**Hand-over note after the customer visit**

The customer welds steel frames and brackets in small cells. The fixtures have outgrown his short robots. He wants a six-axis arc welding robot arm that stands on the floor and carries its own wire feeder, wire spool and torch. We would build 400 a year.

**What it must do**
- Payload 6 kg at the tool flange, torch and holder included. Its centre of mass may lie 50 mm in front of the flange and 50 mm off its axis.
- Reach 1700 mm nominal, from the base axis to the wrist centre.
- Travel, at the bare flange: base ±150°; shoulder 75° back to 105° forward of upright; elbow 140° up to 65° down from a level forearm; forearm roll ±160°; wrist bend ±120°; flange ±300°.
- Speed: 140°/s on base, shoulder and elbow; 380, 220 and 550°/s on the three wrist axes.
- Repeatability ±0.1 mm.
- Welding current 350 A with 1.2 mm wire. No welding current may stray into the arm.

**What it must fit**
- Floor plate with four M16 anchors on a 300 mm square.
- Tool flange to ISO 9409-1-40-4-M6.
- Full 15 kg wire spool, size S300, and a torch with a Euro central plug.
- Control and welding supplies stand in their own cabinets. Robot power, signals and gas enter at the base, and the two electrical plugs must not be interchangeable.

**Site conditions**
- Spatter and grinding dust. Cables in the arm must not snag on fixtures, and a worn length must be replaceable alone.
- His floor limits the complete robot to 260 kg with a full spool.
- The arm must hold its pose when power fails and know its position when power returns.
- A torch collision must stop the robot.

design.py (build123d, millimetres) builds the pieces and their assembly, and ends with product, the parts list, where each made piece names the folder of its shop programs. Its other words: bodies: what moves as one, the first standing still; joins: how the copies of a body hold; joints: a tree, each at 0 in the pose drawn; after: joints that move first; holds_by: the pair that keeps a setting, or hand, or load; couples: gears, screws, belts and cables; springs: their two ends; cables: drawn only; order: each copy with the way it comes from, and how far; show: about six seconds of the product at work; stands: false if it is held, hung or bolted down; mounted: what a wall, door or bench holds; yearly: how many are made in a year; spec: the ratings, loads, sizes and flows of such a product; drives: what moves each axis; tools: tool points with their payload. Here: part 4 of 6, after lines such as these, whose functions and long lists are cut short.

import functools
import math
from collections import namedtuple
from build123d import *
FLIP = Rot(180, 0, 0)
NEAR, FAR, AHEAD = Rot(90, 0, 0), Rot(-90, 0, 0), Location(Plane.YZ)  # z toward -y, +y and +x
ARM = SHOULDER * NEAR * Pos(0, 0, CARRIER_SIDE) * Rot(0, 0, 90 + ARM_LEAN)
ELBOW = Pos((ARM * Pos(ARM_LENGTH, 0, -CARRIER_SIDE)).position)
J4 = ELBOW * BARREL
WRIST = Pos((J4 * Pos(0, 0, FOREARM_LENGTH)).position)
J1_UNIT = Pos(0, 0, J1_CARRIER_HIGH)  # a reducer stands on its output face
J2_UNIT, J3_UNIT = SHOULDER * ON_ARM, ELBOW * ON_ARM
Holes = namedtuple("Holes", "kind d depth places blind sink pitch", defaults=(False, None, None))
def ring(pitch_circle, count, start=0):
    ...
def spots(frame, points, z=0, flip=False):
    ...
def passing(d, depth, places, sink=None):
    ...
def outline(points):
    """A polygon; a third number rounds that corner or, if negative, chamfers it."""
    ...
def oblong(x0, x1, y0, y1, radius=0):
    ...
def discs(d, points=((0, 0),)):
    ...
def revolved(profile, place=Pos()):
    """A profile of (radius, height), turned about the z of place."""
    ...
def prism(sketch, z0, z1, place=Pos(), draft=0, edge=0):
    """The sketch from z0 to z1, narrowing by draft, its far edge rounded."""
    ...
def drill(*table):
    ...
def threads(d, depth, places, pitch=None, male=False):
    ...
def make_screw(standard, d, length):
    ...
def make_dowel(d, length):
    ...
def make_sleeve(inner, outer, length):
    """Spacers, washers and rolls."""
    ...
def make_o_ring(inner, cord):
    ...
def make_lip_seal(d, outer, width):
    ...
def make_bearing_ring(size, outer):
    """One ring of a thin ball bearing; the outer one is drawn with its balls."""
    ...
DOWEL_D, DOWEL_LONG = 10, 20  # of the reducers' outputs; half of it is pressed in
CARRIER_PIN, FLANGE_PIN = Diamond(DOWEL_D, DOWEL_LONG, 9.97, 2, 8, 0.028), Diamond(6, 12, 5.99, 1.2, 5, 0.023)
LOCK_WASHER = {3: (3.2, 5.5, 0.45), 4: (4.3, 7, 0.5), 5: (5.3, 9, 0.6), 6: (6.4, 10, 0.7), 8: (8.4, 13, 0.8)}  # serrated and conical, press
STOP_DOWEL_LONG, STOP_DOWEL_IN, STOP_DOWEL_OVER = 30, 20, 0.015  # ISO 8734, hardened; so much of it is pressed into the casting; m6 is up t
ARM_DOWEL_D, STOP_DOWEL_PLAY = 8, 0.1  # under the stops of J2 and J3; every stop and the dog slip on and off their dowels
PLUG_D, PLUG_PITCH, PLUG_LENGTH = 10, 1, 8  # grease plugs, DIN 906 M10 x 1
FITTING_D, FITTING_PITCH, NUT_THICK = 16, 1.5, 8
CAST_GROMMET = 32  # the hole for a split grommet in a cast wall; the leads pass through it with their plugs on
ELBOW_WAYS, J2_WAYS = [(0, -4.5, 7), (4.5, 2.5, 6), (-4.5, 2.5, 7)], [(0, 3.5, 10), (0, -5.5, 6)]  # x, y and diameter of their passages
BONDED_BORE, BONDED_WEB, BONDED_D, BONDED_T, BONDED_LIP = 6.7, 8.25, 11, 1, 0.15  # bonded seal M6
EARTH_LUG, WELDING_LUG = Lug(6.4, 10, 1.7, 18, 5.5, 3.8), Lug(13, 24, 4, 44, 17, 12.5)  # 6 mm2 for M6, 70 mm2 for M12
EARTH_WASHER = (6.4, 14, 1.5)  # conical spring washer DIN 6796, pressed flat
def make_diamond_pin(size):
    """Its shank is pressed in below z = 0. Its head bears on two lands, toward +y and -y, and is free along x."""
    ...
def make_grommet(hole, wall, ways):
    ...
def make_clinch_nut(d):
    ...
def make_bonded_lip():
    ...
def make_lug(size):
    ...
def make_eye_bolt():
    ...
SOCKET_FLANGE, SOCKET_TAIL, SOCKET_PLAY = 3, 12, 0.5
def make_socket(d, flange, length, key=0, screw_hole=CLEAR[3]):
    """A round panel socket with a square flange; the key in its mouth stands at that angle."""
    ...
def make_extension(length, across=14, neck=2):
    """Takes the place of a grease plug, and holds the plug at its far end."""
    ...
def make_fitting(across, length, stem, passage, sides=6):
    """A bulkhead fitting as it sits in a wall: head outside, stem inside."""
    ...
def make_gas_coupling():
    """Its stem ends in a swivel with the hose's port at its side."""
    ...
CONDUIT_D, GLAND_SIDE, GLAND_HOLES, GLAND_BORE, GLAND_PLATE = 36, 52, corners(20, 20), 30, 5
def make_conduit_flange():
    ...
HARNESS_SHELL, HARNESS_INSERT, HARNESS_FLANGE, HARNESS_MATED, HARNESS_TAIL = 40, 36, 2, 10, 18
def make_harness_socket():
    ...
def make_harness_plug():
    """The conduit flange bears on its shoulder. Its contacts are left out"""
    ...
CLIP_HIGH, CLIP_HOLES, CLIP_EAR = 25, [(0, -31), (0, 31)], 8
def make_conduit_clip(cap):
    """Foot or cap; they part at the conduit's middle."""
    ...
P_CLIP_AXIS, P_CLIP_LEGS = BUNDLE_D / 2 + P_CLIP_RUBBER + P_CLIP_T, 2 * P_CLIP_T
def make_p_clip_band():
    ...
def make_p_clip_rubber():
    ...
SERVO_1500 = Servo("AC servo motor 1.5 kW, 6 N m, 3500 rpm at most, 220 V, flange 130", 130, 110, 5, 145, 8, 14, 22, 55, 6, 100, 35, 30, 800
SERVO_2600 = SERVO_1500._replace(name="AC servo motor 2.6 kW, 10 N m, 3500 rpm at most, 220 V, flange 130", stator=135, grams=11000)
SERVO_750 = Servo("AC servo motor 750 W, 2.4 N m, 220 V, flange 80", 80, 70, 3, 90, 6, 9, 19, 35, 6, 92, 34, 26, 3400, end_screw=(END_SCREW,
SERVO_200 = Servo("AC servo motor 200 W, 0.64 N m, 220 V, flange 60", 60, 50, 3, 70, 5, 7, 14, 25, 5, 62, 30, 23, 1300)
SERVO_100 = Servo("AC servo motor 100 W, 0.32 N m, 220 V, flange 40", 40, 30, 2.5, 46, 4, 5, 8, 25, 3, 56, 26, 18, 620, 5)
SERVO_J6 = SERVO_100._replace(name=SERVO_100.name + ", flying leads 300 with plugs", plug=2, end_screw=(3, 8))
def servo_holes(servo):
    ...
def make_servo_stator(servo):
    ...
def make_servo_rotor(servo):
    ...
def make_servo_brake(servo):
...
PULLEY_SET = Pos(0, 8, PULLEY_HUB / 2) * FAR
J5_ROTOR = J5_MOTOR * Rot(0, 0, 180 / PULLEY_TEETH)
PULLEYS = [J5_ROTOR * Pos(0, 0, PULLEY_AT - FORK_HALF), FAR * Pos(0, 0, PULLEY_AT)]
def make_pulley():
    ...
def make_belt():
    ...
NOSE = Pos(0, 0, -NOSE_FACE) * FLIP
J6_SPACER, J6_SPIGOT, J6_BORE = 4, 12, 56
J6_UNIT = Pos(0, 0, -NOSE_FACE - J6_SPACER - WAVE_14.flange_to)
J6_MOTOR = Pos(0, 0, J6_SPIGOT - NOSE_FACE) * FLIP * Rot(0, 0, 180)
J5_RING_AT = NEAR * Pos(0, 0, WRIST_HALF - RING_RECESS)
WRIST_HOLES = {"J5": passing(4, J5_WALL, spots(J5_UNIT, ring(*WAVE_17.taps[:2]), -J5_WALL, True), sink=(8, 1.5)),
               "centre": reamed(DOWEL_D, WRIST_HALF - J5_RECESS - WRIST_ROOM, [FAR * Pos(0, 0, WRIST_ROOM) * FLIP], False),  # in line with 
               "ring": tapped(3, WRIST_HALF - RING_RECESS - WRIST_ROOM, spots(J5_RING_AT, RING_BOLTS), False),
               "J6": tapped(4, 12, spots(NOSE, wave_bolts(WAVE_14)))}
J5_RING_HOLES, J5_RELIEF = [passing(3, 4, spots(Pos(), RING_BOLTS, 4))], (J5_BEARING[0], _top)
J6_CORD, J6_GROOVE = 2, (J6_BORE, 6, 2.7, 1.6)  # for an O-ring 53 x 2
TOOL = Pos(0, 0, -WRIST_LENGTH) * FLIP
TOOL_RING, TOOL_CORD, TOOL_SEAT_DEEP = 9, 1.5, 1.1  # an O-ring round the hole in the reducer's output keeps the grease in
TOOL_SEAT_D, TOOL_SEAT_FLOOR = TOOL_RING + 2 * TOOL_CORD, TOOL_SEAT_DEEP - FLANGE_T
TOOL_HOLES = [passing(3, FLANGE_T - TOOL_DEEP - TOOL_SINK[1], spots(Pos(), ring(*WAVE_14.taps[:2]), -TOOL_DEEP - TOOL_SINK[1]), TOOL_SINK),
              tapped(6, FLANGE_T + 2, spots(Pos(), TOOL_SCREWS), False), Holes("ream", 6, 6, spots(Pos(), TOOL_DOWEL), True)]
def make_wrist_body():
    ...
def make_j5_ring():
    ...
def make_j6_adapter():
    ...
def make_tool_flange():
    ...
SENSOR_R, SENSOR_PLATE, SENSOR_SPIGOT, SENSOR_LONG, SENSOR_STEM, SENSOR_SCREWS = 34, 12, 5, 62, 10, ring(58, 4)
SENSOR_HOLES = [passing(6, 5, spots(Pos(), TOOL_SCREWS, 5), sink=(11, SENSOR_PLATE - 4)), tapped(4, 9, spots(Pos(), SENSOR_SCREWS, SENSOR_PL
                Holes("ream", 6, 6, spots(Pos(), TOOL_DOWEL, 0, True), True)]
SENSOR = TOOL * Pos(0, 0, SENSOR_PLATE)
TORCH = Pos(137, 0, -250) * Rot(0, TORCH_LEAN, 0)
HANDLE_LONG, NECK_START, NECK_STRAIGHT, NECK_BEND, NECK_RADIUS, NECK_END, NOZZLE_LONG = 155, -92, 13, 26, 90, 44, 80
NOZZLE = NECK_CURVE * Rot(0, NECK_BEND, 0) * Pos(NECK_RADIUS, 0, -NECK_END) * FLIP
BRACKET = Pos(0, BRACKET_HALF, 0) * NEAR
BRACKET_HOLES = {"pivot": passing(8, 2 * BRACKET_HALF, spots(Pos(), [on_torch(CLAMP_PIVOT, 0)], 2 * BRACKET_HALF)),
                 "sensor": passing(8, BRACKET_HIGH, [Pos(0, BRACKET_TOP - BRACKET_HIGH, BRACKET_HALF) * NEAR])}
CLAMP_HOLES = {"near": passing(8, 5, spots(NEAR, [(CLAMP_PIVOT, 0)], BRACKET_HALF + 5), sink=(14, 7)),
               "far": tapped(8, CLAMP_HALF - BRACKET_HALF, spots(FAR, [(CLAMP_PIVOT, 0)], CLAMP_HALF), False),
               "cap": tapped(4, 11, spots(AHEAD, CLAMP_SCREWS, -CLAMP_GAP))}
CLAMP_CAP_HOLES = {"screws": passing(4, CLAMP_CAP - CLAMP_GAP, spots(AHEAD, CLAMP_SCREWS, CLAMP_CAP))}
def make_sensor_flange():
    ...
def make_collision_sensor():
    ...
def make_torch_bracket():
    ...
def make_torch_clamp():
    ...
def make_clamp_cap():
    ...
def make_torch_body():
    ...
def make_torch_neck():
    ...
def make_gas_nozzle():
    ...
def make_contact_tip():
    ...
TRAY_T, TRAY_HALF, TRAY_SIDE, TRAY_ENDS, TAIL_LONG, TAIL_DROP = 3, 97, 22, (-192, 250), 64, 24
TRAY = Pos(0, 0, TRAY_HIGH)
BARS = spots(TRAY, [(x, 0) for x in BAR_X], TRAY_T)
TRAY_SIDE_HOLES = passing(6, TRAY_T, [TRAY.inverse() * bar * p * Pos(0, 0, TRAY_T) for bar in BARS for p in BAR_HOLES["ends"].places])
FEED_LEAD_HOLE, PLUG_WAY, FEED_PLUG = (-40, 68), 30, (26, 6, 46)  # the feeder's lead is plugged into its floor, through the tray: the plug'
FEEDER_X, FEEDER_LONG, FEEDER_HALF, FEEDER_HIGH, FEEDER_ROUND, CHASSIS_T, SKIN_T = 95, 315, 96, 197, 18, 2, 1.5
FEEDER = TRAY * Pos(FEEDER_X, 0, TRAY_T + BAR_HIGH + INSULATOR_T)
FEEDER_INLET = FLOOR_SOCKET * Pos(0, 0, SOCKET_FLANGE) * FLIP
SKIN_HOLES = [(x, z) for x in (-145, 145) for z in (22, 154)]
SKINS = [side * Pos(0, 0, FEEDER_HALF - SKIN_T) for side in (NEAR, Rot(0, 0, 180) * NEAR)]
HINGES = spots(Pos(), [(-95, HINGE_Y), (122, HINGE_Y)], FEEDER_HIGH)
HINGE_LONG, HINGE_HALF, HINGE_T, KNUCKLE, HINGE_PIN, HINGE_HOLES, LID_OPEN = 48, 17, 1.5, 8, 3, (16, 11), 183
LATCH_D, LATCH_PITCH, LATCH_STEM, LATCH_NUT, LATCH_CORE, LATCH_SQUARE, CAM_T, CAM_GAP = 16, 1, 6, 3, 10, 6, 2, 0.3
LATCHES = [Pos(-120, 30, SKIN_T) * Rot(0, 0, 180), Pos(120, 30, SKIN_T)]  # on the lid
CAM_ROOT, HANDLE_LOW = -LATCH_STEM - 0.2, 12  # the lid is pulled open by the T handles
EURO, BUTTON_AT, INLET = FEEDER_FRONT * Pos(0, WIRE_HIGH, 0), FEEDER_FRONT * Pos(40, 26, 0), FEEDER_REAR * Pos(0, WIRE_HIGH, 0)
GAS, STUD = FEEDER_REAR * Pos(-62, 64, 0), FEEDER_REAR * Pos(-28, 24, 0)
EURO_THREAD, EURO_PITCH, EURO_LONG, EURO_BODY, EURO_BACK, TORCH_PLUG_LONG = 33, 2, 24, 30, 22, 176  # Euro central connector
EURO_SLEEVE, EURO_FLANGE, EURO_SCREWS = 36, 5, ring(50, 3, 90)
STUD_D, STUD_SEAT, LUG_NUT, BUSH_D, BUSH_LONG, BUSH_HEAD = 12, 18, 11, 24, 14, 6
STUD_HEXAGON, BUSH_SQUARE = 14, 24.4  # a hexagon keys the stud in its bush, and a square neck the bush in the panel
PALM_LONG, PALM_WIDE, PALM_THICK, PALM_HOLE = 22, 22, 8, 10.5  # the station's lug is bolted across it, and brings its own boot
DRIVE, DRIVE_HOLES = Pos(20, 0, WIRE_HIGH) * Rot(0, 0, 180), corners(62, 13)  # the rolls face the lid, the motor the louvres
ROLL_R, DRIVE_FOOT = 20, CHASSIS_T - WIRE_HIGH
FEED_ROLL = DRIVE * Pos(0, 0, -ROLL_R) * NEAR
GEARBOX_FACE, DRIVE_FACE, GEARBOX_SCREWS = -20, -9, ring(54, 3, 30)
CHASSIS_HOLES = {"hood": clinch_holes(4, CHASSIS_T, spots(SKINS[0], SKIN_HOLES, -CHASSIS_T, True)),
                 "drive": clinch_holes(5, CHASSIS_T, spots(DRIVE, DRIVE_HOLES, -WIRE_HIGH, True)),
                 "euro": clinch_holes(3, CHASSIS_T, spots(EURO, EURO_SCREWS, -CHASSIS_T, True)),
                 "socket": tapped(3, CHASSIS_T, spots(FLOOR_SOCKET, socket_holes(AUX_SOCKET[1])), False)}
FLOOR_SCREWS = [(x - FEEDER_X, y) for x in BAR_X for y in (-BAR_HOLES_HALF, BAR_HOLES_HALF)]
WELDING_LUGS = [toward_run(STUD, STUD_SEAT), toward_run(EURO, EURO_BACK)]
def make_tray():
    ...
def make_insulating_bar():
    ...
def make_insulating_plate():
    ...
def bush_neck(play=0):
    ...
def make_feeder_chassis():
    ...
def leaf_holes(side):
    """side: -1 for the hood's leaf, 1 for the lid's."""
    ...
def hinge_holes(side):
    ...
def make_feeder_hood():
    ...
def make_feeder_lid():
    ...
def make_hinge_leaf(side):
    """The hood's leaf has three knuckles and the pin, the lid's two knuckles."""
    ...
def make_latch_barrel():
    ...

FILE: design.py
def make_latch_core():
    r = LATCH_CORE / 2
    with BuildPart() as core:
        add(revolved([(0, CAM_ROOT), (r, CAM_ROOT), (r, 0.6), (r + 1.4, 0.6), (r + 1.4, HANDLE_LOW + 2), (0, HANDLE_LOW + 2)]))
        add(prism(oblong(-4, 4, -18, 18, 3.5), HANDLE_LOW, HANDLE_LOW + 7, edge=2))
        add(prism(oblong(-LATCH_SQUARE / 2, LATCH_SQUARE / 2, -LATCH_SQUARE / 2, LATCH_SQUARE / 2), CAM_ROOT - CAM_T + 0.2, CAM_ROOT))
        add(prism(discs(4), CAM_ROOT - CAM_T, CAM_ROOT + 6), mode=Mode.SUBTRACT)
    return core.part


def make_latch_cam():
    """Cranked, so that its tip passes behind the chassis's lip."""
    tip, square = -SKIN_T - CHASSIS_T - CAM_GAP, LATCH_SQUARE / 2 + 0.05
    face = [(-6.5, CAM_ROOT), (12, CAM_ROOT), (15, tip), (26, tip)]
    with BuildPart() as cam:
        add(prism(outline([*face, *[(x, z - CAM_T) for x, z in reversed(face)]]), -6.5, 6.5, NEAR))
        add(prism(oblong(-6.5, 26, -6.5, 6.5, 4), CAM_ROOT - CAM_T, 0), mode=Mode.INTERSECT)
        add(prism(oblong(-square, square, -square, square), CAM_ROOT - CAM_T, CAM_ROOT), mode=Mode.SUBTRACT)
    return cam.part


def make_wire_drive():
    """Feed plate with foot, wire guides, pressure arm and tension knob; the wire runs along x."""
    with BuildPart() as drive:
        add(prism(oblong(-67, 67, -21, 21, 4), DRIVE_FOOT, DRIVE_FOOT + 6))
        add(prism(oblong(-55, 55, DRIVE_FOOT + 6, 50), GEARBOX_FACE, DRIVE_FACE, NEAR))
        for x in (-43, 43):
            add(prism(oblong(-8, 9, -8, 8), x - 12, x + 12, AHEAD))
        add(prism(oblong(-46, 46, 42, 50), -9, 8, NEAR))
        add(prism(discs(18), 50, 80, Pos(38, 0, 0)))
        add(prism(discs(10, [(0, ROLL_R)]), -9, 7, NEAR))
        add(prism(discs(2), -55, 55, AHEAD), mode=Mode.SUBTRACT)
        add(prism(discs(10.1, [(0, -ROLL_R)]), -21, 0, NEAR), mode=Mode.SUBTRACT)
        drill(passing(5, 6, spots(Pos(), DRIVE_HOLES, DRIVE_FOOT + 6)), passing(5, DRIVE_FACE - GEARBOX_FACE, spots(DRIVE.inverse() * FEED_ROLL, GEARBOX_SCREWS, DRIVE_FACE)))
    return drive.part


def make_feed_motor():
    with BuildPart() as motor:
        add(prism(discs(70), -62, GEARBOX_FACE))
        add(prism(discs(58), 20, 150, Pos(0, 14, -52) * AHEAD))
        add(prism(discs(10.1), -50, GEARBOX_FACE), mode=Mode.SUBTRACT)
        extrude(Pos(0, 0, GEARBOX_FACE) * discs(5, GEARBOX_SCREWS), -12, mode=Mode.SUBTRACT)
    return motor.part


def make_feed_roll():
    with BuildPart() as roll:
        add(revolved([(0, -49), (5, -49), (5, -6), (ROLL_R, -6, -0.5), (ROLL_R, -0.7), (ROLL_R - 1, 0), (ROLL_R, 0.7), (ROLL_R, 6, -0.5), (0, 6)]))
    return roll.part


def make_euro_socket():
    """Its body takes gas and stop loop at the side, and its stem the lug; the wire runs through the stem."""
    r, stem_end = EURO_BODY / 2, -EURO_BACK - 18
    with BuildPart() as socket:
        add(revolved([(1.5, -70), (4.5, -70), (4.5, stem_end), (STUD_D / 2, stem_end), (STUD_D / 2, -EURO_BACK), (r, -EURO_BACK), (r, EURO_FLANGE + 3),
                      (EURO_THREAD / 2, EURO_FLANGE + 3), (EURO_THREAD / 2, EURO_LONG), (1.5, EURO_LONG)]))
    return socket.part


def make_euro_flange():
    """It keeps the socket off the panel."""
    r = EURO_BODY / 2
    with BuildPart() as flange:
        add(revolved([(r, -8), (EURO_SLEEVE / 2, -8, -0.5), (EURO_SLEEVE / 2, 0), (30, 0), (30, EURO_FLANGE, -1), (21, EURO_FLANGE), (20, EURO_FLANGE + 3), (r, EURO_FLANGE + 3)]))
        drill(passing(3, EURO_FLANGE, spots(Pos(), EURO_SCREWS, EURO_FLANGE)))
    return flange.part


def stud_key():
    with BuildSketch() as hexagon:
        RegularPolygon(STUD_HEXAGON / 2, 6, major_radius=False)
    return hexagon.sketch


def make_current_stud():
    """A collar inside takes the lug; outside it ends in a flat palm."""
    r, end = STUD_D / 2, BUSH_HEAD + PALM_LONG
    with BuildPart() as stud:
        add(revolved([(0, -STUD_SEAT - 18), (r, -STUD_SEAT - 18, -1), (r, -STUD_SEAT), (10, -STUD_SEAT), (10, -BUSH_LONG), (0, -BUSH_LONG)]))
        add(prism(stud_key(), -BUSH_LONG, BUSH_HEAD))
        add(prism(oblong(-PALM_THICK / 2, PALM_THICK / 2, -PALM_WIDE / 2, PALM_WIDE / 2), BUSH_HEAD, end, edge=1))
        drill(Holes("drill", PALM_HOLE, PALM_THICK, [Pos(PALM_THICK / 2, 0, end - 10) * AHEAD]))
    return stud.part


def make_stud_bush():
    with BuildPart() as bush:
        add(revolved([(0, -BUSH_LONG), (BUSH_D / 2, -BUSH_LONG, -0.5), (BUSH_D / 2, 0), (18, 0), (18, BUSH_HEAD, -1.5), (0, BUSH_HEAD)]))
        add(prism(bush_neck(), 0, 0.2 - CHASSIS_T))
        add(prism(stud_key(), -BUSH_LONG, BUSH_HEAD), mode=Mode.SUBTRACT)
    return bush.part


def make_feeder_plug():
    """Its long sleeve screws on the socket's shell, and is turned from under the tray. Its contacts are left out"""
    (d, start, end), (shell, _, mouth) = FEED_PLUG, AUX_SOCKET
    with BuildPart() as plug:
        add(revolved([(shell / 2, start), (d / 2, start, -0.5), (d / 2, end, -3), (0, end), (0, mouth), (shell / 2, mouth)]))
    return plug.part


def make_torch_plug():
    with BuildPart() as plug:
        add(revolved([(EURO_THREAD / 2, -12), (26, -12, -2), (26, 16, -2), (21, 18), (23, 26), (23, 84), (25.5, 86), (25.5, TORCH_PLUG_LONG - 12, -2), (0, TORCH_PLUG_LONG - 12), (0, 0), (EURO_THREAD / 2, 0)]))
    return plug.part


def make_gas_valve():
    with BuildPart() as valve:
        add(prism(oblong(-14, 14, -14, 14, 2), -CHASSIS_T - 36, -CHASSIS_T))
        add(prism(discs(26), 14, 48, Pos(0, 0, -CHASSIS_T - 18) * FAR))
        add(revolved([(0, -CHASSIS_T), (FITTING_D / 2, -CHASSIS_T), (FITTING_D / 2, 21, -1), (0, 21)]))
        Hole(2.5)
    return valve.part


def make_panel_nut(d, across, thick):
    with BuildPart() as nut:
        with BuildSketch():
            RegularPolygon(across / 2, 6, major_radius=False)
            Circle(d / 2, mode=Mode.SUBTRACT)
        extrude(amount=thick)
    return nut.part


# ---------------------------------------------------------------- places of the drives
J1_MOTOR, J2_MOTOR, J3_MOTOR = motor_on(J1_UNIT, SIZE_80), motor_on(J2_UNIT, SIZE_80), motor_on(J3_UNIT, SIZE_40)
J2_CARRIER, J3_CARRIER = ARM * FLIP, ARM * J3_ON_ARM * FLIP
J4_WHEEL = J4 * J4_INPUT * Pos(0, 0, WAVE_25.shaft_to)
J4_PINION = J4 * J4_MOTOR * Pos(0, 0, PINION_AT)
TUBE = J4 * Pos(0, 0, SHAFT_FRONT)
J6_SPACER_AT = WRIST * NOSE * FLIP
COVERS = [WRIST * side * Pos(0, 0, FORK_HALF) for side in (NEAR, FAR)]
CASE = ELBOW * FEEDER
ARM_STOPS = [*J2_STOPS, *[ELBOW * stop for stop in J3_STOPS]]
PADS = [*[stop * ARM_STOP_ENDS[end] for stop, end in zip(ARM_STOPS, (0, 1, 1, 0))], *[STOP * end for end in POST_ENDS]]
DIAMOND_PINS = [*BASE_HOLES["dowel"].places, *[ARM * p for p in ARM_PINS["dowels"].places]]  # the x of each diamond head lies along its radius
FLANGE_PINS = [*[frame * holes.places[0] * Rot(0, 0, 90) for frame, holes in ((J4, J4_SHAFT_HOLES[2]), (WRIST, FORK_HOLES["dowel"]))], WRIST * TOOL * TOOL_HOLES[2].places[0]]
HARD_DOWELS = [*TURNTABLE_HOLES["dog dowels"].places, *BASE_HOLES["stop dowels"].places]
ARM_DOWELS = [*TURNTABLE_HOLES["stop dowel"].places, *[ELBOW * p for p in ELBOW_HOLES["stop dowel"].places]]

ANGLES = [J4 * REAR_ANGLE, TUBE * FRONT_ANGLE]
FACE_RINGS = [frame * carrier_groove(seat) * Pos(0, 0, GROOVE_DEEP / 2) for frame, seat in zip((Pos(), ARM, ARM), (BASE_SEAT, *ARM_SEATS))]
END_SEATS = [motor * Pos(0, 0, servo.shaft_length + GEAR_FLOOR) for motor, servo in ((J1_MOTOR, SERVO_1500), (J2_MOTOR, SERVO_2600), (J3_MOTOR, SERVO_750))]
LID_LATCHES = [CASE * SKINS[1] * latch for latch in LATCHES]
HARNESS_SOCKETS = [OUTLET_GLAND, ELBOW * JUNCTION * JUNCTION_GLAND]
GLANDS = [p * Pos(0, 0, HARNESS_FLANGE) for p in HARNESS_SOCKETS]
GUIDE = SPOOL_BRACKET * WIRE_GUIDE
NUTS = [GUIDE * Pos(0, 0, -SPOOL_T) * FLIP, *[CASE * p * Pos(0, 0, -CHASSIS_T) * FLIP for p in (BUTTON_AT, INLET)], CASE * GAS, BOX * BOX_GAS * Pos(0, 0, -BOX_T) * FLIP]
PLUGS = [DRAIN * Pos(0, 0, DRAIN_PIPE), J1_UNIT * J1_ADAPTER_HOLES[2].places[0], *TURNTABLE_HOLES["J2 fill"].places, ELBOW * ELBOW_HOLES["J3 fill"].places[0],
         *[ARM * p for p in ARM_HOLES["drains"].places], ELBOW * ELBOW_HOLES["test"].places[0], *[J4 * p for p in J4_PLATE_HOLES[2].places]]


def at(frame, holes, lift=0):
    return [frame * p * Pos(0, 0, lift) for p in holes.places]


def motor_screws(motor, servo):
    return spots(motor, servo_holes(servo), -servo.plate, True)


def hinge_screws(side):
    return [p for hinge in HINGES for p in spots(CASE * hinge, leaf_holes(side), HINGE_T)]


def groove(frame, unit):
    return frame * Pos(0, 0, unit.flange_to + GROOVE_AT)


# Name: body, standard, thread, length, places. Those of the reducers and stops are of class 12.9. They are set in thread locker,
# but for those with a lock washer, the earth screw, which has a spring washer, and the brake screw, which has a polyamide patch and can be turned at any time.
# Covers, caps, boxes, lids, conduit flanges, the joints of the J4 gear case and shaft, and the motor and reducer on the J6 adapter are bedded in liquid flange sealant
CAP, BUTTON = "ISO4762", "ISO7380"
SCREWS = {
    "J1 carrier screw": ("base", CAP, 10, 40, spots(J1_CARRIER, SIZE_80.bolts, -PEDESTAL_PLATE, True)),
    "Earth screw": ("base", CAP, 6, 12, [EARTH * Pos(0, 0, EARTH_LUG.t + EARTH_WASHER[2])]),
    "Box screw": ("base", CAP, 5, 10, at(Pos(), BASE_HOLES["box"], BOX_T)),
    "Main socket screw": ("base", CAP, 3, 6, at(BOX, BOX_TABLE["sockets"])),
    "Box lid screw": ("base", BUTTON, 4, 8, spots(BOX_LID, BOX_LID_HOLES, 0, True)),
    "Board screw": ("base", CAP, 3, 12, spots(BOX_LID * BOARD, BOARD_HOLES, BOARD_T)),
    "Stop block screw": ("base", CAP, 12, 50, at(STOP, STOP_HOLES)),
    "Shelf screw": ("base", BUTTON, 5, 12, at(Pos(), BASE_HOLES["shelf"], SHELF_T)),
    "Floor clamp screw": ("base", CAP, 5, 40, at(FLOOR_JAWS[1], JAW_HOLES)),
    "J1 case screw": ("turntable", CAP, 8, 90, spots(J1_UNIT, case_holes(SIZE_80), SIZE_80.flange_from, True)),
    "J1 motor screw": ("turntable", CAP, 8, 25, motor_screws(J1_MOTOR, SERVO_1500)),
    "J1 end screw": ("J1 rotor", CAP, 6, 20, [END_SEATS[0] * Pos(0, 0, BONDED_T)]),
    "J2 case screw": ("turntable", CAP, 8, 40, spots(J2_UNIT, case_holes(SIZE_80), SIZE_80.flange_from, True)),
    "J2 motor screw": ("turntable", CAP, 8, 25, motor_screws(J2_MOTOR, SERVO_2600)),
    "J2 end screw": ("J2 rotor", CAP, 6, 20, [END_SEATS[1] * Pos(0, 0, BONDED_T)]),
    "J2 stop screw": ("turntable", CAP, 10, 30, at(Pos(), TURNTABLE_HOLES["stop"], ARM_STOP_SEAT)),
    "Harness clamp screw": ("turntable", CAP, 5, 30, at(GRIP, GRIP_HOLES["feet"], SLEEVE_HEAD[1])),
    "Harness jaw screw": ("turntable", CAP, 5, 25, at(GRIP, JAW_HOLES)),
    "Outlet plate screw": ("turntable", BUTTON, 5, 12, at(Pos(), TURNTABLE_HOLES["plate"], PLATE_T)),
    "Lower conduit screw": ("turntable", BUTTON, 5, 14, spots(GLANDS[0], GLAND_HOLES, GLAND_PLATE)),
    "Harness hood screw": ("turntable", CAP, 5, 20, at(HOOD, HOOD_TABLE["screws"])),
    "Dog screw": ("turntable", CAP, 10, 30, at(DOG, DOG_HOLES["screws"])),
    "Spool bracket screw": ("turntable", CAP, 8, 16, at(Pos(), TURNTABLE_HOLES["spool"], SPOOL_T)),
    "Spindle screw": ("turntable", CAP, 8, 18, at(SPINDLE, SPINDLE_HOLES[0], SPOOL_T)),
    "Brake screw": ("turntable", CAP, 8, 25, [SPRING * Pos(0, 0, SPRING_FITTED + SPRING_WASHER[2])]),
    "J2 carrier screw": ("upper arm", CAP, 10, 40, at(ARM, ARM_HOLES["J2"], SCREW_PLATE_T)),
    "J3 carrier screw": ("upper arm", CAP, 12, 40, at(ARM, ARM_HOLES["J3"], J3_WASHER[2])),
    "Clip screw": ("upper arm", CAP, 6, 45, at(ARM, ARM_HOLES["clips"], CLIP_HIGH + CLIP_EAR)),
    "J3 case screw": ("elbow", CAP, 8, 35, spots(J3_UNIT, case_holes(SIZE_40), SIZE_40.flange_from, True)),
    "J3 motor screw": ("elbow", CAP, 6, 18, motor_screws(J3_MOTOR, SERVO_750)),
    "J3 end screw": ("J3 rotor", CAP, 6, 20, [END_SEATS[2] * Pos(0, 0, BONDED_T)]),
    "J3 stop screw": ("elbow", CAP, 10, 30, at(ELBOW, ELBOW_HOLES["stop"], ARM_STOP_SEAT)),
    "Rear cap screw": ("elbow", CAP, 5, 18, at(ELBOW * REAR_CAP, CAP_HOLES["screws"])),
    "Junction box screw": ("elbow", CAP, 5, 18, at(ELBOW * JUNCTION, JUNCTION_TABLE["screws"])),
    "Upper conduit screw": ("elbow", BUTTON, 5, 14, spots(GLANDS[1], GLAND_HOLES, GLAND_PLATE)),
    "Feeder socket screw": ("elbow", BUTTON, 3, 8, at(ELBOW * JUNCTION, JUNCTION_TABLE["socket"], SOCKET_FLANGE)),
    "J4 ring screw": ("elbow", CAP, 6, 30, at(J4, J4_RING_HOLES[0])),
    "J4 case screw": ("elbow", CAP, 6, 80, at(J4, J4_PLATE_HOLES[0])),
    "J4 reducer screw": ("elbow", CAP, 4, 18, spots(J4 * J4_UNIT, wave_bolts(WAVE_25), WAVE_25.flange_from, True)),
    "J4 motor screw": ("elbow", CAP, 5, 14, motor_screws(J4 * J4_MOTOR, SERVO_200)),
    "J4 pinion screw": ("J4 rotor", "ISO4026", 4, 5, at(J4_PINION, PINION_HOLES[0])),
    "J4 wheel screw": ("J4 input", CAP, 3, 16, at(J4_WHEEL, WHEEL_HOLES[0])),
    "J4 output screw": ("forearm", CAP, 4, 16, at(J4, J4_SHAFT_HOLES[0])),
    "Rear bracket screw": ("elbow", CAP, 3, 8, at(ANGLES[0], ANGLE_TABLE["foot"])),
    "Rear P-clip screw": ("elbow", CAP, 5, 6, at(ANGLES[0], ANGLE_TABLE["clip"], P_CLIP_LEGS)),
    "Front bracket screw": ("forearm", CAP, 3, 8, at(ANGLES[1], ANGLE_TABLE["foot"])),
    "Front P-clip screw": ("forearm", CAP, 5, 6, at(ANGLES[1], ANGLE_TABLE["clip"], P_CLIP_LEGS)),
    "Tube screw": ("forearm", CAP, 6, 25, at(TUBE, TUBE_HOLES[0])),
    "Fork screw": ("forearm", CAP, 6, 20, spots(TUBE, FORK_SCREWS, TUBE_LENGTH - TUBE_HEAD, True)),
    "J5 reducer screw": ("forearm", CAP, 4, 12, spots(WRIST * J5_UNIT, wave_bolts(WAVE_17), WAVE_17.flange_to)),
    "J5 motor screw": ("forearm", CAP, 4, 12, motor_screws(WRIST * J5_MOTOR, SERVO_100)),
    "Slide screw": ("forearm", CAP, 4, 20, spots(WRIST * J5_MOTOR, SLIDE_SLOTS, SLIDE_T)),
    "Tension block screw": ("forearm", CAP, 4, 20, at(WRIST * TENSIONER, TENSIONER_TABLE["screws"])),
    "Coupling screw": ("forearm", CAP, 3, 8, at(WRIST, FORK_HOLES["coupling"], COUPLING_FOOT)),
    "Tension screw": ("forearm", CAP, 4, 20, at(WRIST * TENSIONER, TENSIONER_TABLE["tension"])),
    "Motor pulley screw": ("J5 rotor", "ISO4026", 4, 4, [WRIST * PULLEYS[0] * PULLEY_SET]),
    "Reducer pulley screw": ("J5 input", "ISO4026", 4, 4, [WRIST * PULLEYS[1] * PULLEY_SET]),
    "Near cover screw": ("forearm", CAP, 4, 14, at(COVERS[0], cover_holes(WRIST_COVER))),
    "Far cover screw": ("forearm", CAP, 4, 30, at(COVERS[1], cover_holes(BELT_COVER))),
    "J5 output screw": ("wrist", CAP, 4, 12, at(WRIST, WRIST_HOLES["J5"])),
    "J5 ring screw": ("wrist", CAP, 3, 10, at(WRIST * J5_RING_AT, J5_RING_HOLES[0])),
    "J6 motor screw": ("wrist", CAP, 4, 12, motor_screws(WRIST * J6_MOTOR, SERVO_J6)),
    "J6 end screw": ("J6 rotor", CAP, SERVO_J6.end_screw[0], 10, [WRIST * J6_UNIT * Pos(0, 0, GENERATOR_SEAT) * FLIP]),
    "J6 reducer screw": ("wrist", CAP, 4, 25, spots(WRIST * J6_UNIT, wave_bolts(WAVE_14), WAVE_14.flange_from, True)),
    "J6 output screw": ("flange", CAP, 3, 10, at(WRIST * TOOL, TOOL_HOLES[0])),
    "Tool screw": ("flange", CAP, 6, 14, at(WRIST * TOOL, SENSOR_HOLES[0])),
    "Sensor screw": ("flange", CAP, 4, 16, spots(WRIST * SENSOR, SENSOR_SCREWS, 9)),
    "Bracket bolt": ("flange", "ISO4017", 8, 40, at(WRIST * BRACKET, BRACKET_HOLES["sensor"])),
    "Clamp pivot screw": ("flange", CAP, 8, 40, at(WRIST * TORCH, CLAMP_HOLES["near"])),
    "Clamp screw": ("flange", CAP, 4, 30, at(WRIST * TORCH, CLAMP_CAP_HOLES["screws"])),
    "Tray screw": ("elbow", CAP, 8, 16, at(ELBOW, ELBOW_HOLES["tray"], TRAY_T)),
    "Near bar screw": ("elbow", BUTTON, 6, 16, at(ELBOW * TRAY, TRAY_SIDE_HOLES)[0::2]),
    "Far bar screw": ("elbow", BUTTON, 6, 16, at(ELBOW * TRAY, TRAY_SIDE_HOLES)[1::2]),
    "Chassis screw": ("elbow", BUTTON, 6, 20, spots(CASE, FLOOR_SCREWS, CHASSIS_T)),
    "Floor socket screw": ("elbow", BUTTON, 3, 6, at(CASE, CHASSIS_HOLES["socket"], SOCKET_FLANGE)),
    "Euro flange screw": ("elbow", BUTTON, 3, 10, spots(CASE * EURO, EURO_SCREWS, EURO_FLANGE)),
    "Feed motor screw": ("elbow", CAP, 5, 20, spots(CASE * FEED_ROLL, GEARBOX_SCREWS, DRIVE_FACE)),
    "Wire drive screw": ("elbow", CAP, 5, 10, spots(CASE * DRIVE, DRIVE_HOLES, DRIVE_FOOT + 6)),
    "Hood screw": ("elbow", BUTTON, 4, 8, spots(CASE * SKINS[0], SKIN_HOLES, SKIN_T)),
    "Hood hinge screw": ("elbow", BUTTON, 3, 6, hinge_screws(-1)),
    "Lid hinge screw": ("lid", BUTTON, 3, 6, hinge_screws(1)),
    "Front cam screw": ("front latch", BUTTON, 4, 6, spots(LID_LATCHES[0], [(0, 0)], CAM_ROOT - CAM_T, True)),
    "Rear cam screw": ("rear latch", BUTTON, 4, 6, spots(LID_LATCHES[1], [(0, 0)], CAM_ROOT - CAM_T, True)),
}
# These clamp less than their own diameter, and so stretch too little to stay tight: each has a lock washer under its head
LOCKED = {f"{name} screw": f"{name} lock washer" for name in ("Box", "Box lid", "Shelf", "Outlet plate", "Spool bracket", "Spindle", "Tool", "Tray", "Hood", "Hood hinge", "Lid hinge")}


def screws(name):
    _, standard, d, length, places = SCREWS[name]
    lift = LOCK_WASHER[d][2] if name in LOCKED else 0
    return [place * Pos(0, 0, lift) * make_screw(standard, d, length) for place in places]


def lock_washers(screw):
    *_, d, _, places = SCREWS[screw]
    return [place * make_sleeve(*LOCK_WASHER[d]) for place in places]


def copies(shape, places):
    return [place * shape for place in places]


if __name__ == "__main__":
    assembly = Compound(children=[
        Pos() * make_base(),  # Base-1
        BOX * make_connector_box(),  # Connector box-1
        *copies(make_box_end(), [BOX * p for p in BOX_ENDS]),  # Box end
        Pos(0, 0, SHELF_LOW) * make_harness_shelf(),  # Harness shelf-1
        BOX_LID * make_box_lid(),  # Box lid-1
        SOCKET_SEATS[0] * make_socket(*MAIN_SOCKET, screw_hole=3),  # Main socket-1
        SOCKET_SEATS[1] * make_socket(*SIGNAL_SOCKET, SIGNAL_KEY, screw_hole=3),  # Signal socket-1
        DRAIN * make_extension(DRAIN_PIPE),  # Drain pipe-1
        *copies(make_gas_coupling(), [ELBOW * JUNCTION * JUNCTION_SWIVEL, BOX * BOX_GAS]),  # Gas coupling
        EARTH * make_lug(EARTH_LUG),  # Earth lug-1
        EARTH * Pos(0, 0, EARTH_LUG.t) * make_sleeve(*EARTH_WASHER),  # Earth washer-1
        BOX_LID * BOARD * make_battery_board(),  # Battery board-1
        *copies(make_sleeve(3.2, 6, BOARD_LIFT), at(BOX_LID, BOARD_THREADS)),  # Board spacer
        STOP * make_stop_block(),  # Stop block-1
        *copies(make_arm_stop(), ARM_STOPS),  # Arm stop
        *copies(make_stop_pad(), PADS),  # Stop pad
        *copies(make_diamond_pin(CARRIER_PIN), DIAMOND_PINS),  # Diamond pin
        WRIST * J5_UNIT * Pos(0, 0, -DOWEL_LONG / 2) * make_dowel(DOWEL_D, DOWEL_LONG),  # Large dowel-1
        *copies(make_dowel(DOWEL_D + STOP_DOWEL_OVER, STOP_DOWEL_LONG), [p * Pos(0, 0, -STOP_DOWEL_IN) for p in HARD_DOWELS]),  # Stop dowel
        *copies(make_dowel(ARM_DOWEL_D + STOP_DOWEL_OVER, STOP_DOWEL_LONG), [p * Pos(0, 0, -STOP_DOWEL_IN) for p in ARM_DOWELS]),  # Arm stop dowel
        *copies(make_o_ring(FACE_RING, CORD), FACE_RINGS),  # Carrier O-ring
        *copies(make_sleeve(BONDED_WEB, BONDED_D, BONDED_T), END_SEATS),  # Bonded seal ring
        *copies(make_bonded_lip(), END_SEATS),  # Bonded seal lip
        *copies(make_screw("ISO4026", PLUG_D, PLUG_LENGTH), PLUGS),  # Grease plug
        *copies(make_cycloidal_case(SIZE_80), [J1_UNIT, J2_UNIT]),  # Size 80 reducer case
        *copies(make_cycloidal_carrier(SIZE_80), [J1_CARRIER, J2_CARRIER]),  # Size 80 reducer carrier
        *copies(make_input_gear(SIZE_80, SERVO_1500), [J1_MOTOR, J2_MOTOR]),  # Size 80 input gear
        *copies(make_o_ring(SIZE_80.pilot - 5, CORD), [groove(J1_UNIT, SIZE_80), groove(J2_UNIT, SIZE_80)]),  # Size 80 O-ring
        *copies(make_lip_seal(*SIZE_80.seal), [seal_place(J1_UNIT, SIZE_80), seal_place(J2_UNIT, SIZE_80)]),  # Size 80 input seal
        J1_UNIT * make_j1_adapter(),  # J1 adapter-1
        J1_MOTOR * make_servo_stator(SERVO_1500),  # J1 motor stator-1
        J1_MOTOR * make_servo_rotor(SERVO_1500),  # J1 motor rotor-1
        J1_MOTOR * make_servo_brake(SERVO_1500),  # J1 motor brake-1
        J1_MOTOR * make_servo_encoder(SERVO_1500),  # J1 motor encoder-1
        Pos() * make_turntable(),  # Turntable-1
        NEAR * Pos(0, 0, OUTLET_FACE) * make_outlet_plate(),  # Outlet plate-1
        HOOD * make_harness_hood(),  # Harness hood-1
        GRIP * make_harness_clamp(),  # Harness clamp-1
        *copies(make_clamp_sleeve(), spots(GRIP, GRIP_FEET)),  # Clamp sleeve
        *copies(make_harness_jaw(), [GRIP, *FLOOR_JAWS]),  # Harness jaw
        DOG * make_stop_dog(),  # Stop dog-1
        *copies(make_eye_bolt(), EYE_PLACES),  # Eye bolt
        *copies(make_conduit_flange(), GLANDS),  # Conduit flange
        *copies(make_harness_socket(), HARNESS_SOCKETS),  # Harness socket
        *copies(make_harness_plug(), HARNESS_SOCKETS),  # Harness plug
        SPOOL_BRACKET * make_spool_bracket(),  # Spool bracket-1
        SPINDLE * make_spool_spindle(),  # Spool spindle-1
        SPINDLE * Pos(0, 0, SPINDLE_COLLAR) * make_sleeve(SPINDLE_D + 0.2, COLLAR_D - 1, FRICTION_T),  # Friction washer-1
        HUB * make_spool_hub(),  # Spool hub-1

        HUB * Pos(0, 0, HUB_BEARING) * make_sleeve(*THRUST_WASHER),  # Thrust washer-1
        SPRING * make_brake_spring(),  # Brake spring-1
        SPRING * Pos(0, 0, SPRING_FITTED) * make_sleeve(*SPRING_WASHER),  # Brake washer-1
        SPOOL * make_spool(),  # Wire spool-1
        SPOOL * Pos(0, 0, SPOOL_WIDE) * make_hub_nut(),  # Hub nut-1
        GUIDE * make_fitting(24, 26, 16, 4),  # Wire guide-1
        *copies(make_panel_nut(FITTING_D, 24, NUT_THICK), NUTS),  # Panel nut
        J2_MOTOR * make_servo_stator(SERVO_2600),  # J2 motor stator-1
        J2_MOTOR * make_servo_rotor(SERVO_2600),  # J2 motor rotor-1
        J2_MOTOR * make_servo_brake(SERVO_2600),  # J2 motor brake-1
        J2_MOTOR * make_servo_encoder(SERVO_2600),  # J2 motor encoder-1
        ARM * make_upper_arm(),  # Upper arm-1
        *copies(make_screw_plate(), [ARM * Pos(0, 0, BOLT_SEAT) * Rot(0, 0, turn) for turn in CLUSTER_ANGLES]),  # Screw plate
        *copies(make_sleeve(*J3_WASHER), at(ARM, ARM_HOLES["J3"])),  # J3 washer
        *copies(make_conduit_clip(False), [ARM * p for p in CLIPS]),  # Conduit clip
        *copies(make_conduit_clip(True), [ARM * p for p in CLIPS]),  # Clip cap
        ELBOW * make_elbow_housing(),  # Elbow housing-1
        J3_UNIT * make_cycloidal_case(SIZE_40),  # Size 40 reducer case-1
        J3_CARRIER * make_cycloidal_carrier(SIZE_40),  # Size 40 reducer carrier-1
        J3_MOTOR * make_input_gear(SIZE_40, SERVO_750),  # Size 40 input gear-1
        groove(J3_UNIT, SIZE_40) * make_o_ring(SIZE_40.pilot - 5, CORD),  # Size 40 O-ring-1
        seal_place(J3_UNIT, SIZE_40) * make_lip_seal(*SIZE_40.seal),  # Size 40 input seal-1
        J3_MOTOR * make_servo_stator(SERVO_750),  # J3 motor stator-1
        J3_MOTOR * make_servo_rotor(SERVO_750),  # J3 motor rotor-1
        J3_MOTOR * make_servo_brake(SERVO_750),  # J3 motor brake-1
        J3_MOTOR * make_servo_encoder(SERVO_750),  # J3 motor encoder-1
        ELBOW * REAR_CAP * make_rear_cap(),  # Rear cap-1
        ELBOW * JUNCTION * make_junction_box(),  # Junction box-1
        ELBOW * JUNCTION * JUNCTION_SOCKET * make_socket(*AUX_SOCKET),  # Feeder socket-1
        ELBOW * JUNCTION * JUNCTION_BLANK * make_fitting(25, 8, 8, 0, 0),  # Blanking plug-1
        ELBOW * FAR_OUTLET * make_grommet(CAST_GROMMET, FAR_OUTLET_WALL, ELBOW_WAYS),  # Grommet-1
        J2_OUTLET * make_grommet(CAST_GROMMET, BODY_WALL, J2_WAYS),  # J2 grommet-1
        J4 * make_j4_ring(),  # J4 ring-1
        J4 * Pos(0, 0, RING_FRONT) * FLIP * make_lip_seal(*J4_LIP),  # J4 seal-1
        J4 * make_j4_gear_case(),  # J4 gear case-1
        J4 * make_j4_motor_plate(),  # J4 motor plate-1
        J4 * Pos(0, 0, PLATE_REAR) * make_j4_liner(),  # J4 liner-1
        *copies(make_clip_bracket(), ANGLES),  # Clip bracket
        *copies(make_p_clip_band(), [p * P_CLIP for p in ANGLES]),  # P-clip band
        *copies(make_p_clip_rubber(), [p * P_CLIP for p in ANGLES]),  # P-clip rubber
        J4 * J4_UNIT * make_wave_housing(WAVE_25),  # J4 reducer housing-1
        J4 * J4_UNIT * make_wave_output(WAVE_25),  # J4 reducer output-1
        J4 * J4_INPUT * make_wave_input(WAVE_25),  # J4 reducer input-1
        J4_WHEEL * make_j4_wheel(),  # J4 wheel-1
        J4_PINION * make_j4_pinion(),  # J4 pinion-1
        J4 * J4_MOTOR * make_servo_stator(SERVO_200),  # J4 motor stator-1
        J4 * J4_MOTOR * make_servo_rotor(SERVO_200),  # J4 motor rotor-1
        J4 * J4_MOTOR * make_servo_brake(SERVO_200),  # J4 motor brake-1
        J4 * J4_MOTOR * make_servo_encoder(SERVO_200),  # J4 motor encoder-1
        J4 * make_j4_shaft(),  # J4 shaft-1
        J4 * Pos(0, 0, SHAFT_INSIDE) * FLIP * make_lip_seal(*LINER_LIP),  # Liner seal-1
        TUBE * make_forearm_tube(),  # Forearm tube-1
        *copies(make_diamond_pin(FLANGE_PIN), FLANGE_PINS),  # Dowel
        WRIST * make_fork(),  # Fork-1
        COVERS[0] * make_cover(WRIST_COVER),  # Wrist cover-1
        COVERS[1] * make_cover(BELT_COVER),  # Belt cover-1
        WRIST * COUPLINGS[0] * make_lead_coupling(COUPLING_D),  # Lead coupling-1
        WRIST * COUPLINGS[1] * make_lead_coupling(ENCODER_COUPLING_D),  # Encoder coupling-1
        WRIST * J5_MOTOR * make_j5_motor_plate(),  # J5 motor plate-1
        WRIST * TENSIONER * make_tension_block(),  # Tension block-1
        WRIST * J5_MOTOR * make_servo_stator(SERVO_100),  # Wrist motor stator-1
        WRIST * J5_ROTOR * make_servo_rotor(SERVO_100),  # Wrist motor rotor-1
        WRIST * J5_MOTOR * make_servo_brake(SERVO_100),  # Wrist motor brake-1
        WRIST * J5_MOTOR * make_servo_encoder(SERVO_100),  # Wrist motor encoder-1
        WRIST * J6_MOTOR * make_servo_stator(SERVO_J6),  # J6 motor stator-1
        WRIST * J6_MOTOR * make_servo_rotor(SERVO_J6),  # J6 motor rotor-1
        WRIST * J6_MOTOR * make_servo_brake(SERVO_J6),  # J6 motor brake-1
        WRIST * J6_MOTOR * make_servo_encoder(SERVO_J6),  # J6 motor encoder-1
        *copies(make_pulley(), [WRIST * p for p in PULLEYS]),  # Pulley
        WRIST * Pos(-BELT_CENTRES, PULLEY_AT + PULLEY_HUB + PULLEY_FLANGE + PULLEY_FACE / 2, 0) * FAR * make_belt(),  # Belt-1
        WRIST * J5_UNIT * make_wave_housing(WAVE_17),  # J5 reducer housing-1
        WRIST * J5_UNIT * make_wave_output(WAVE_17),  # J5 reducer output-1
        WRIST * J5_UNIT * make_wave_input(WAVE_17),  # J5 reducer input-1
        WRIST * NEAR * Pos(0, 0, J5_BEARING_AT) * make_bearing_ring(J5_BEARING, True),  # J5 bearing outer ring-1
        WRIST * NEAR * Pos(0, 0, J5_BEARING_AT) * make_bearing_ring(J5_BEARING, False),  # J5 bearing inner ring-1
        WRIST * J5_RING_AT * make_j5_ring(),  # J5 ring-1
        WRIST * make_wrist_body(),  # Wrist body-1
        J6_SPACER_AT * make_j6_adapter(),  # J6 adapter-1
        J6_SPACER_AT * Pos(0, 0, J6_GROOVE[1]) * make_o_ring(J6_BORE - 3, J6_CORD),  # J6 O-ring-1
        WRIST * J6_UNIT * make_wave_housing(WAVE_14),  # J6 reducer housing-1
        WRIST * J6_UNIT * make_wave_output(WAVE_14),  # J6 reducer output-1
        WRIST * J6_UNIT * Rot(0, 0, 180) * make_wave_input(WAVE_14),  # J6 reducer input-1
        WRIST * TOOL * make_tool_flange(),  # Tool flange-1
        WRIST * TOOL * Pos(0, 0, TOOL_SEAT_FLOOR - TOOL_SEAT_DEEP / 2) * make_o_ring(TOOL_RING, TOOL_CORD),  # Flange O-ring-1
        WRIST * TOOL * make_sensor_flange(),  # Sensor flange-1
        WRIST * SENSOR * make_collision_sensor(),  # Collision sensor-1
        WRIST * BRACKET * make_torch_bracket(),  # Torch bracket-1
        WRIST * TORCH * make_torch_clamp(),  # Torch clamp-1
        WRIST * TORCH * make_clamp_cap(),  # Clamp cap-1
        WRIST * TORCH * make_torch_body(),  # Torch body-1
        WRIST * TORCH * Pos(0, 0, NECK_START) * make_sleeve(4, 22, 16),  # Neck nut-1
        WRIST * TORCH * make_torch_neck(),  # Torch neck-1
        WRIST * TORCH * NOZZLE * make_gas_nozzle(),  # Gas nozzle-1
        WRIST * TORCH * NOZZLE * make_contact_tip(),  # Contact tip-1
        ELBOW * TRAY * make_tray(),  # Tray-1
        *copies(make_insulating_bar(), [ELBOW * p for p in BARS]),  # Insulating bar
        CASE * make_insulating_plate(),  # Insulating plate-1
        CASE * make_feeder_chassis(),  # Feeder chassis-1
        CASE * FEEDER_INLET * make_socket(*AUX_SOCKET, key=90),  # Floor socket-1
        CASE * FEEDER_INLET * make_feeder_plug(),  # Feeder plug-1
        *copies(make_clinch_nut(5), at(CASE, CHASSIS_HOLES["drive"])),  # Drive nut
        *copies(make_clinch_nut(4), at(CASE, CHASSIS_HOLES["hood"])),  # Hood nut
        *copies(make_clinch_nut(3), at(CASE, CHASSIS_HOLES["euro"])),  # Flange nut
        *copies(make_clinch_nut(3), at(CASE * SKINS[0], hinge_holes(-1)) + at(CASE * SKINS[1], hinge_holes(1))),  # Hinge nut
        CASE * SKINS[0] * make_feeder_hood(),  # Feeder hood-1
        CASE * SKINS[1] * make_feeder_lid(),  # Feeder lid-1
        *copies(make_hinge_leaf(-1), [CASE * p for p in HINGES]),  # Hood leaf
        *copies(make_hinge_leaf(1), [CASE * p for p in HINGES]),  # Lid leaf
        *copies(make_latch_barrel(), LID_LATCHES),  # Latch barrel
        *copies(make_latch_core(), LID_LATCHES),  # Latch core
        *copies(make_panel_nut(LATCH_D, 19, LATCH_NUT), [p * Pos(0, 0, -SKIN_T) * FLIP for p in LID_LATCHES]),  # Latch nut
        *copies(make_latch_cam(), LID_LATCHES),  # Latch cam
        CASE * DRIVE * make_wire_drive(),  # Wire drive-1
        CASE * FEED_ROLL * make_feed_motor(),  # Feed motor-1
        CASE * FEED_ROLL * make_feed_roll(),  # Feed roll-1
        CASE * DRIVE * Pos(0, 0, ROLL_R) * NEAR * Pos(0, 0, -6) * make_sleeve(10, 2 * ROLL_R - 0.2, 12),  # Pressure roll-1
        CASE * EURO * make_euro_socket(),  # Euro socket-1
        CASE * EURO * make_euro_flange(),  # Euro flange-1
        CASE * BUTTON_AT * make_fitting(18, 7, 20, 0, 0),  # Inch button-1
        CASE * EURO * Pos(0, 0, EURO_LONG) * make_torch_plug(),  # Torch plug-1
        CASE * INLET * make_fitting(34, 12, 14, 4, 0),  # Wire inlet-1
        CASE * STUD * make_current_stud(),  # Current stud-1
        CASE * STUD * make_stud_bush(),  # Stud bush-1
        CASE * STUD * Pos(0, 0, -CHASSIS_T) * FLIP * make_panel_nut(BUSH_D, 32, NUT_THICK),  # Bush nut-1
        *copies(make_lug(WELDING_LUG), [CASE * p for p in WELDING_LUGS]),  # Welding lug
        *copies(make_panel_nut(STUD_D, 18, LUG_NUT), [CASE * p * Pos(0, 0, WELDING_LUG.t) for p in WELDING_LUGS]),  # Lug nut
        CASE * GAS * make_gas_valve(),  # Gas valve-1
        *screws("J1 carrier screw"),  # J1 carrier screw
        *screws("Earth screw"),  # Earth screw
        *screws("Box screw"),  # Box screw
        *screws("Main socket screw"),  # Main socket screw
        *screws("Box lid screw"),  # Box lid screw
        *screws("Board screw"),  # Board screw
        *screws("Stop block screw"),  # Stop block screw
        *screws("Shelf screw"),  # Shelf screw
        *screws("Floor clamp screw"),  # Floor clamp screw
        *screws("J1 case screw"),  # J1 case screw
        *screws("J1 motor screw"),  # J1 motor screw
        *screws("J1 end screw"),  # J1 end screw
        *screws("J2 case screw"),  # J2 case screw
        *screws("J2 motor screw"),  # J2 motor screw
        *screws("J2 end screw"),  # J2 end screw
        *screws("J2 stop screw"),  # J2 stop screw
        *screws("Harness clamp screw"),  # Harness clamp screw
        *screws("Harness jaw screw"),  # Harness jaw screw
        *screws("Outlet plate screw"),  # Outlet plate screw
        *screws("Lower conduit screw"),  # Lower conduit screw
        *screws("Harness hood screw"),  # Harness hood screw
        *screws("Dog screw"),  # Dog screw
        *screws("Spool bracket screw"),  # Spool bracket screw
        *screws("Spindle screw"),  # Spindle screw
        *screws("Brake screw"),  # Brake screw
        *screws("J2 carrier screw"),  # J2 carrier screw
        *screws("J3 carrier screw"),  # J3 carrier screw
        *screws("Clip screw"),  # Clip screw
        *screws("J3 case screw"),  # J3 case screw
        *screws("J3 motor screw"),  # J3 motor screw
        *screws("J3 end screw"),  # J3 end screw
        *screws("J3 stop screw"),  # J3 stop screw
        *screws("Rear cap screw"),  # Rear cap screw
        *screws("Junction box screw"),  # Junction box screw
        *screws("Upper conduit screw"),  # Upper conduit screw
        *screws("Feeder socket screw"),  # Feeder socket screw
        *screws("J4 ring screw"),  # J4 ring screw
        *screws("J4 case screw"),  # J4 case screw
        *screws("J4 reducer screw"),  # J4 reducer screw
        *screws("J4 motor screw"),  # J4 motor screw
        *screws("J4 pinion screw"),  # J4 pinion screw
        *screws("J4 wheel screw"),  # J4 wheel screw
        *screws("J4 output screw"),  # J4 output screw
        *screws("Rear bracket screw"),  # Rear bracket screw
        *screws("Rear P-clip screw"),  # Rear P-clip screw
        *screws("Front bracket screw"),  # Front bracket screw
        *screws("Front P-clip screw"),  # Front P-clip screw
        *screws("Tube screw"),  # Tube screw
        *screws("Fork screw"),  # Fork screw
        *screws("J5 reducer screw"),  # J5 reducer screw
        *screws("J5 motor screw"),  # J5 motor screw
        *screws("Slide screw"),  # Slide screw
        *screws("Tension block screw"),  # Tension block screw
        *screws("Coupling screw"),  # Coupling screw
        *screws("Tension screw"),  # Tension screw
        *screws("Motor pulley screw"),  # Motor pulley screw
        *screws("Reducer pulley screw"),  # Reducer pulley screw
        *screws("Near cover screw"),  # Near cover screw
        *screws("Far cover screw"),  # Far cover screw
        *screws("J5 output screw"),  # J5 output screw
        *screws("J5 ring screw"),  # J5 ring screw
        *screws("J6 motor screw"),  # J6 motor screw
        *screws("J6 end screw"),  # J6 end screw
        *screws("J6 reducer screw"),  # J6 reducer screw
        *screws("J6 output screw"),  # J6 output screw
        *screws("Tool screw"),  # Tool screw
        *screws("Sensor screw"),  # Sensor screw
        *screws("Bracket bolt"),  # Bracket bolt
        *screws("Clamp pivot screw"),  # Clamp pivot screw
        *screws("Clamp screw"),  # Clamp screw
        *screws("Tray screw"),  # Tray screw
        *screws("Near bar screw"),  # Near bar screw
        *screws("Far bar screw"),  # Far bar screw
        *screws("Chassis screw"),  # Chassis screw
        *screws("Floor socket screw"),  # Floor socket screw
        *screws("Euro flange screw"),  # Euro flange screw
        *screws("Feed motor screw"),  # Feed motor screw
        *screws("Wire drive screw"),  # Wire drive screw
        *screws("Hood screw"),  # Hood screw
        *screws("Hood hinge screw"),  # Hood hinge screw
        *screws("Lid hinge screw"),  # Lid hinge screw
        *screws("Front cam screw"),  # Front cam screw
        *screws("Rear cam screw"),  # Rear cam screw
        *lock_washers("Box screw"),  # Box lock washer
        *lock_washers("Box lid screw"),  # Box lid lock washer
        *lock_washers("Shelf screw"),  # Shelf lock washer
        *lock_washers("Outlet plate screw"),  # Outlet plate lock washer
        *lock_washers("Spool bracket screw"),  # Spool bracket lock washer
        *lock_washers("Spindle screw"),  # Spindle lock washer
        *lock_washers("Tool screw"),  # Tool lock washer
        *lock_washers("Tray screw"),  # Tray lock washer
        *lock_washers("Hood screw"),  # Hood lock washer
        *lock_washers("Hood hinge screw"),  # Hood hinge lock washer
        *lock_washers("Lid hinge screw"),  # Lid hinge lock washer
    ])


# ---------------------------------------------------------------- the product
ORANGE, BLACK, STEEL = "#e0711f paint", "black paint", "bright steel"
STEEL_DENSITY = 0.00785  # g/mm3
A356, AL, S235, DC01, C45, POM = "aluminium A356", "aluminium 6061-T6", "mild steel S235", "steel DC01", "steel C45", "acetal (POM)"
MADE = {
    "Base": ("cast iron", BLACK), "Connector box": (DC01, BLACK), "Battery board": ("FR4", "green plastic"), "Stop block": (S235, "blackened steel"),
    "J1 adapter": (AL, "aluminium"), "Turntable": ("ductile iron", ORANGE), "Outlet plate": (S235, ORANGE), "Harness hood": (A356, ORANGE), "Stop dog": ("alloy steel 42CrMo4", "zinc steel"),
    "Spool bracket": (S235, BLACK), "Spool spindle": (AL, "aluminium"), "Brake spring": ("spring steel", STEEL), "Upper arm": (A356, ORANGE),
    "Elbow housing": (A356, ORANGE), "Rear cap": (A356, ORANGE), "Junction box": (A356, ORANGE), "J4 ring": (AL, BLACK), "J4 gear case": (AL, "aluminium"),
    "J4 motor plate": (AL, "aluminium"), "J4 liner": (AL, "aluminium"), "J4 wheel": ("alloy steel 42CrMo4", STEEL), "J4 pinion": ("alloy steel 42CrMo4", STEEL),
    "J4 shaft": (C45, ORANGE), "Forearm tube": (A356, ORANGE), "Fork": (A356, ORANGE), "Wrist cover": (A356, ORANGE), "J5 motor plate": (AL, "aluminium"),
    "Tension block": (AL, "aluminium"), "J5 ring": (C45, STEEL), "Wrist body": (A356, ORANGE), "J6 adapter": (AL, ORANGE), "Tool flange": (C45, "blackened steel"),
    "Sensor flange": (AL, BLACK), "Torch bracket": (AL, "aluminium"), "Torch clamp": (AL, "aluminium"), "Clamp cap": (AL, "aluminium"),
    "Tray": (S235, "dark grey paint"), "Insulating bar": (POM, "black plastic"), "Feeder chassis": (DC01, "light grey paint"),
    "Feeder hood": (DC01, ORANGE), "Feeder lid": (DC01, ORANGE), "Arm stop": (S235, ORANGE), "Harness clamp": (POM, "black plastic"), "Harness jaw": (POM, "black plastic"),
    "Box end": (DC01, BLACK), "Harness shelf": (DC01, BLACK), "Box lid": (DC01, BLACK), "Belt cover": (A356, ORANGE), "Insulating plate": ("phenolic laminate", "black plastic"),
    "Screw plate": (S235, ORANGE), "Clip bracket": (DC01, "zinc steel"),
}


def bought(name, material, finish, grams, *tapped_holes, **more):
    return {"bought": name, "material": material, "finish": finish, "grams": round(grams, 2), **({"threads": sum(tapped_holes, [])} if tapped_holes else {}), **more}


def servo_pieces(name, servo):
    sold = servo.name + ", with shaft seal, 24 V brake, thermistor and 17 bit absolute encoder"
    thread = [threads(*servo.end_screw, [Pos(0, 0, servo.shaft_length)])] if servo.end_screw else []
    return {f"{name} stator": bought(sold, "steel", "black paint", 0.6 * servo.grams), f"{name} rotor": bought(sold, "steel", STEEL, 0.22 * servo.grams, *thread),
            f"{name} brake": bought(sold, "steel", "dark grey paint", 0.15 * servo.grams), f"{name} encoder": bought(sold, "aluminium", "black plastic", 0.03 * servo.grams)}


def cycloidal_pieces(name, unit):
    return {f"{name} reducer case": bought(unit.name, "alloy steel", "blackened steel", 0.42 * unit.grams),
            f"{name} reducer carrier": bought(unit.name, "alloy steel", "grey steel", 0.56 * unit.grams, threads(unit.bolt, CARRIER_THREAD, spots(Pos(), unit.bolts, 0, True))),
            f"{name} input gear": bought(unit.name, "alloy steel", STEEL, 0.02 * unit.grams),
            f"{name} O-ring": {"bought": f"ORING {unit.pilot - 5}x{CORD}"},
            f"{name} input seal": bought("rotary shaft seal {} x {} x {}, type A, nbr".format(*unit.seal), "rubber", "black rubber", 0.5 * unit.seal[0])}


def wave_pieces(name, unit, *input_threads):
    return {f"{name} reducer housing": bought(unit.name, "alloy steel", "blackened steel", unit.grams[0]),
            f"{name} reducer output": bought(unit.name, "bearing steel", STEEL, unit.grams[1], threads(unit.taps[2], WAVE_THREAD, spots(Pos(), ring(*unit.taps[:2]), 0, True))),
            f"{name} reducer input": bought(unit.name, "alloy steel", STEEL, unit.grams[2], *input_threads)}
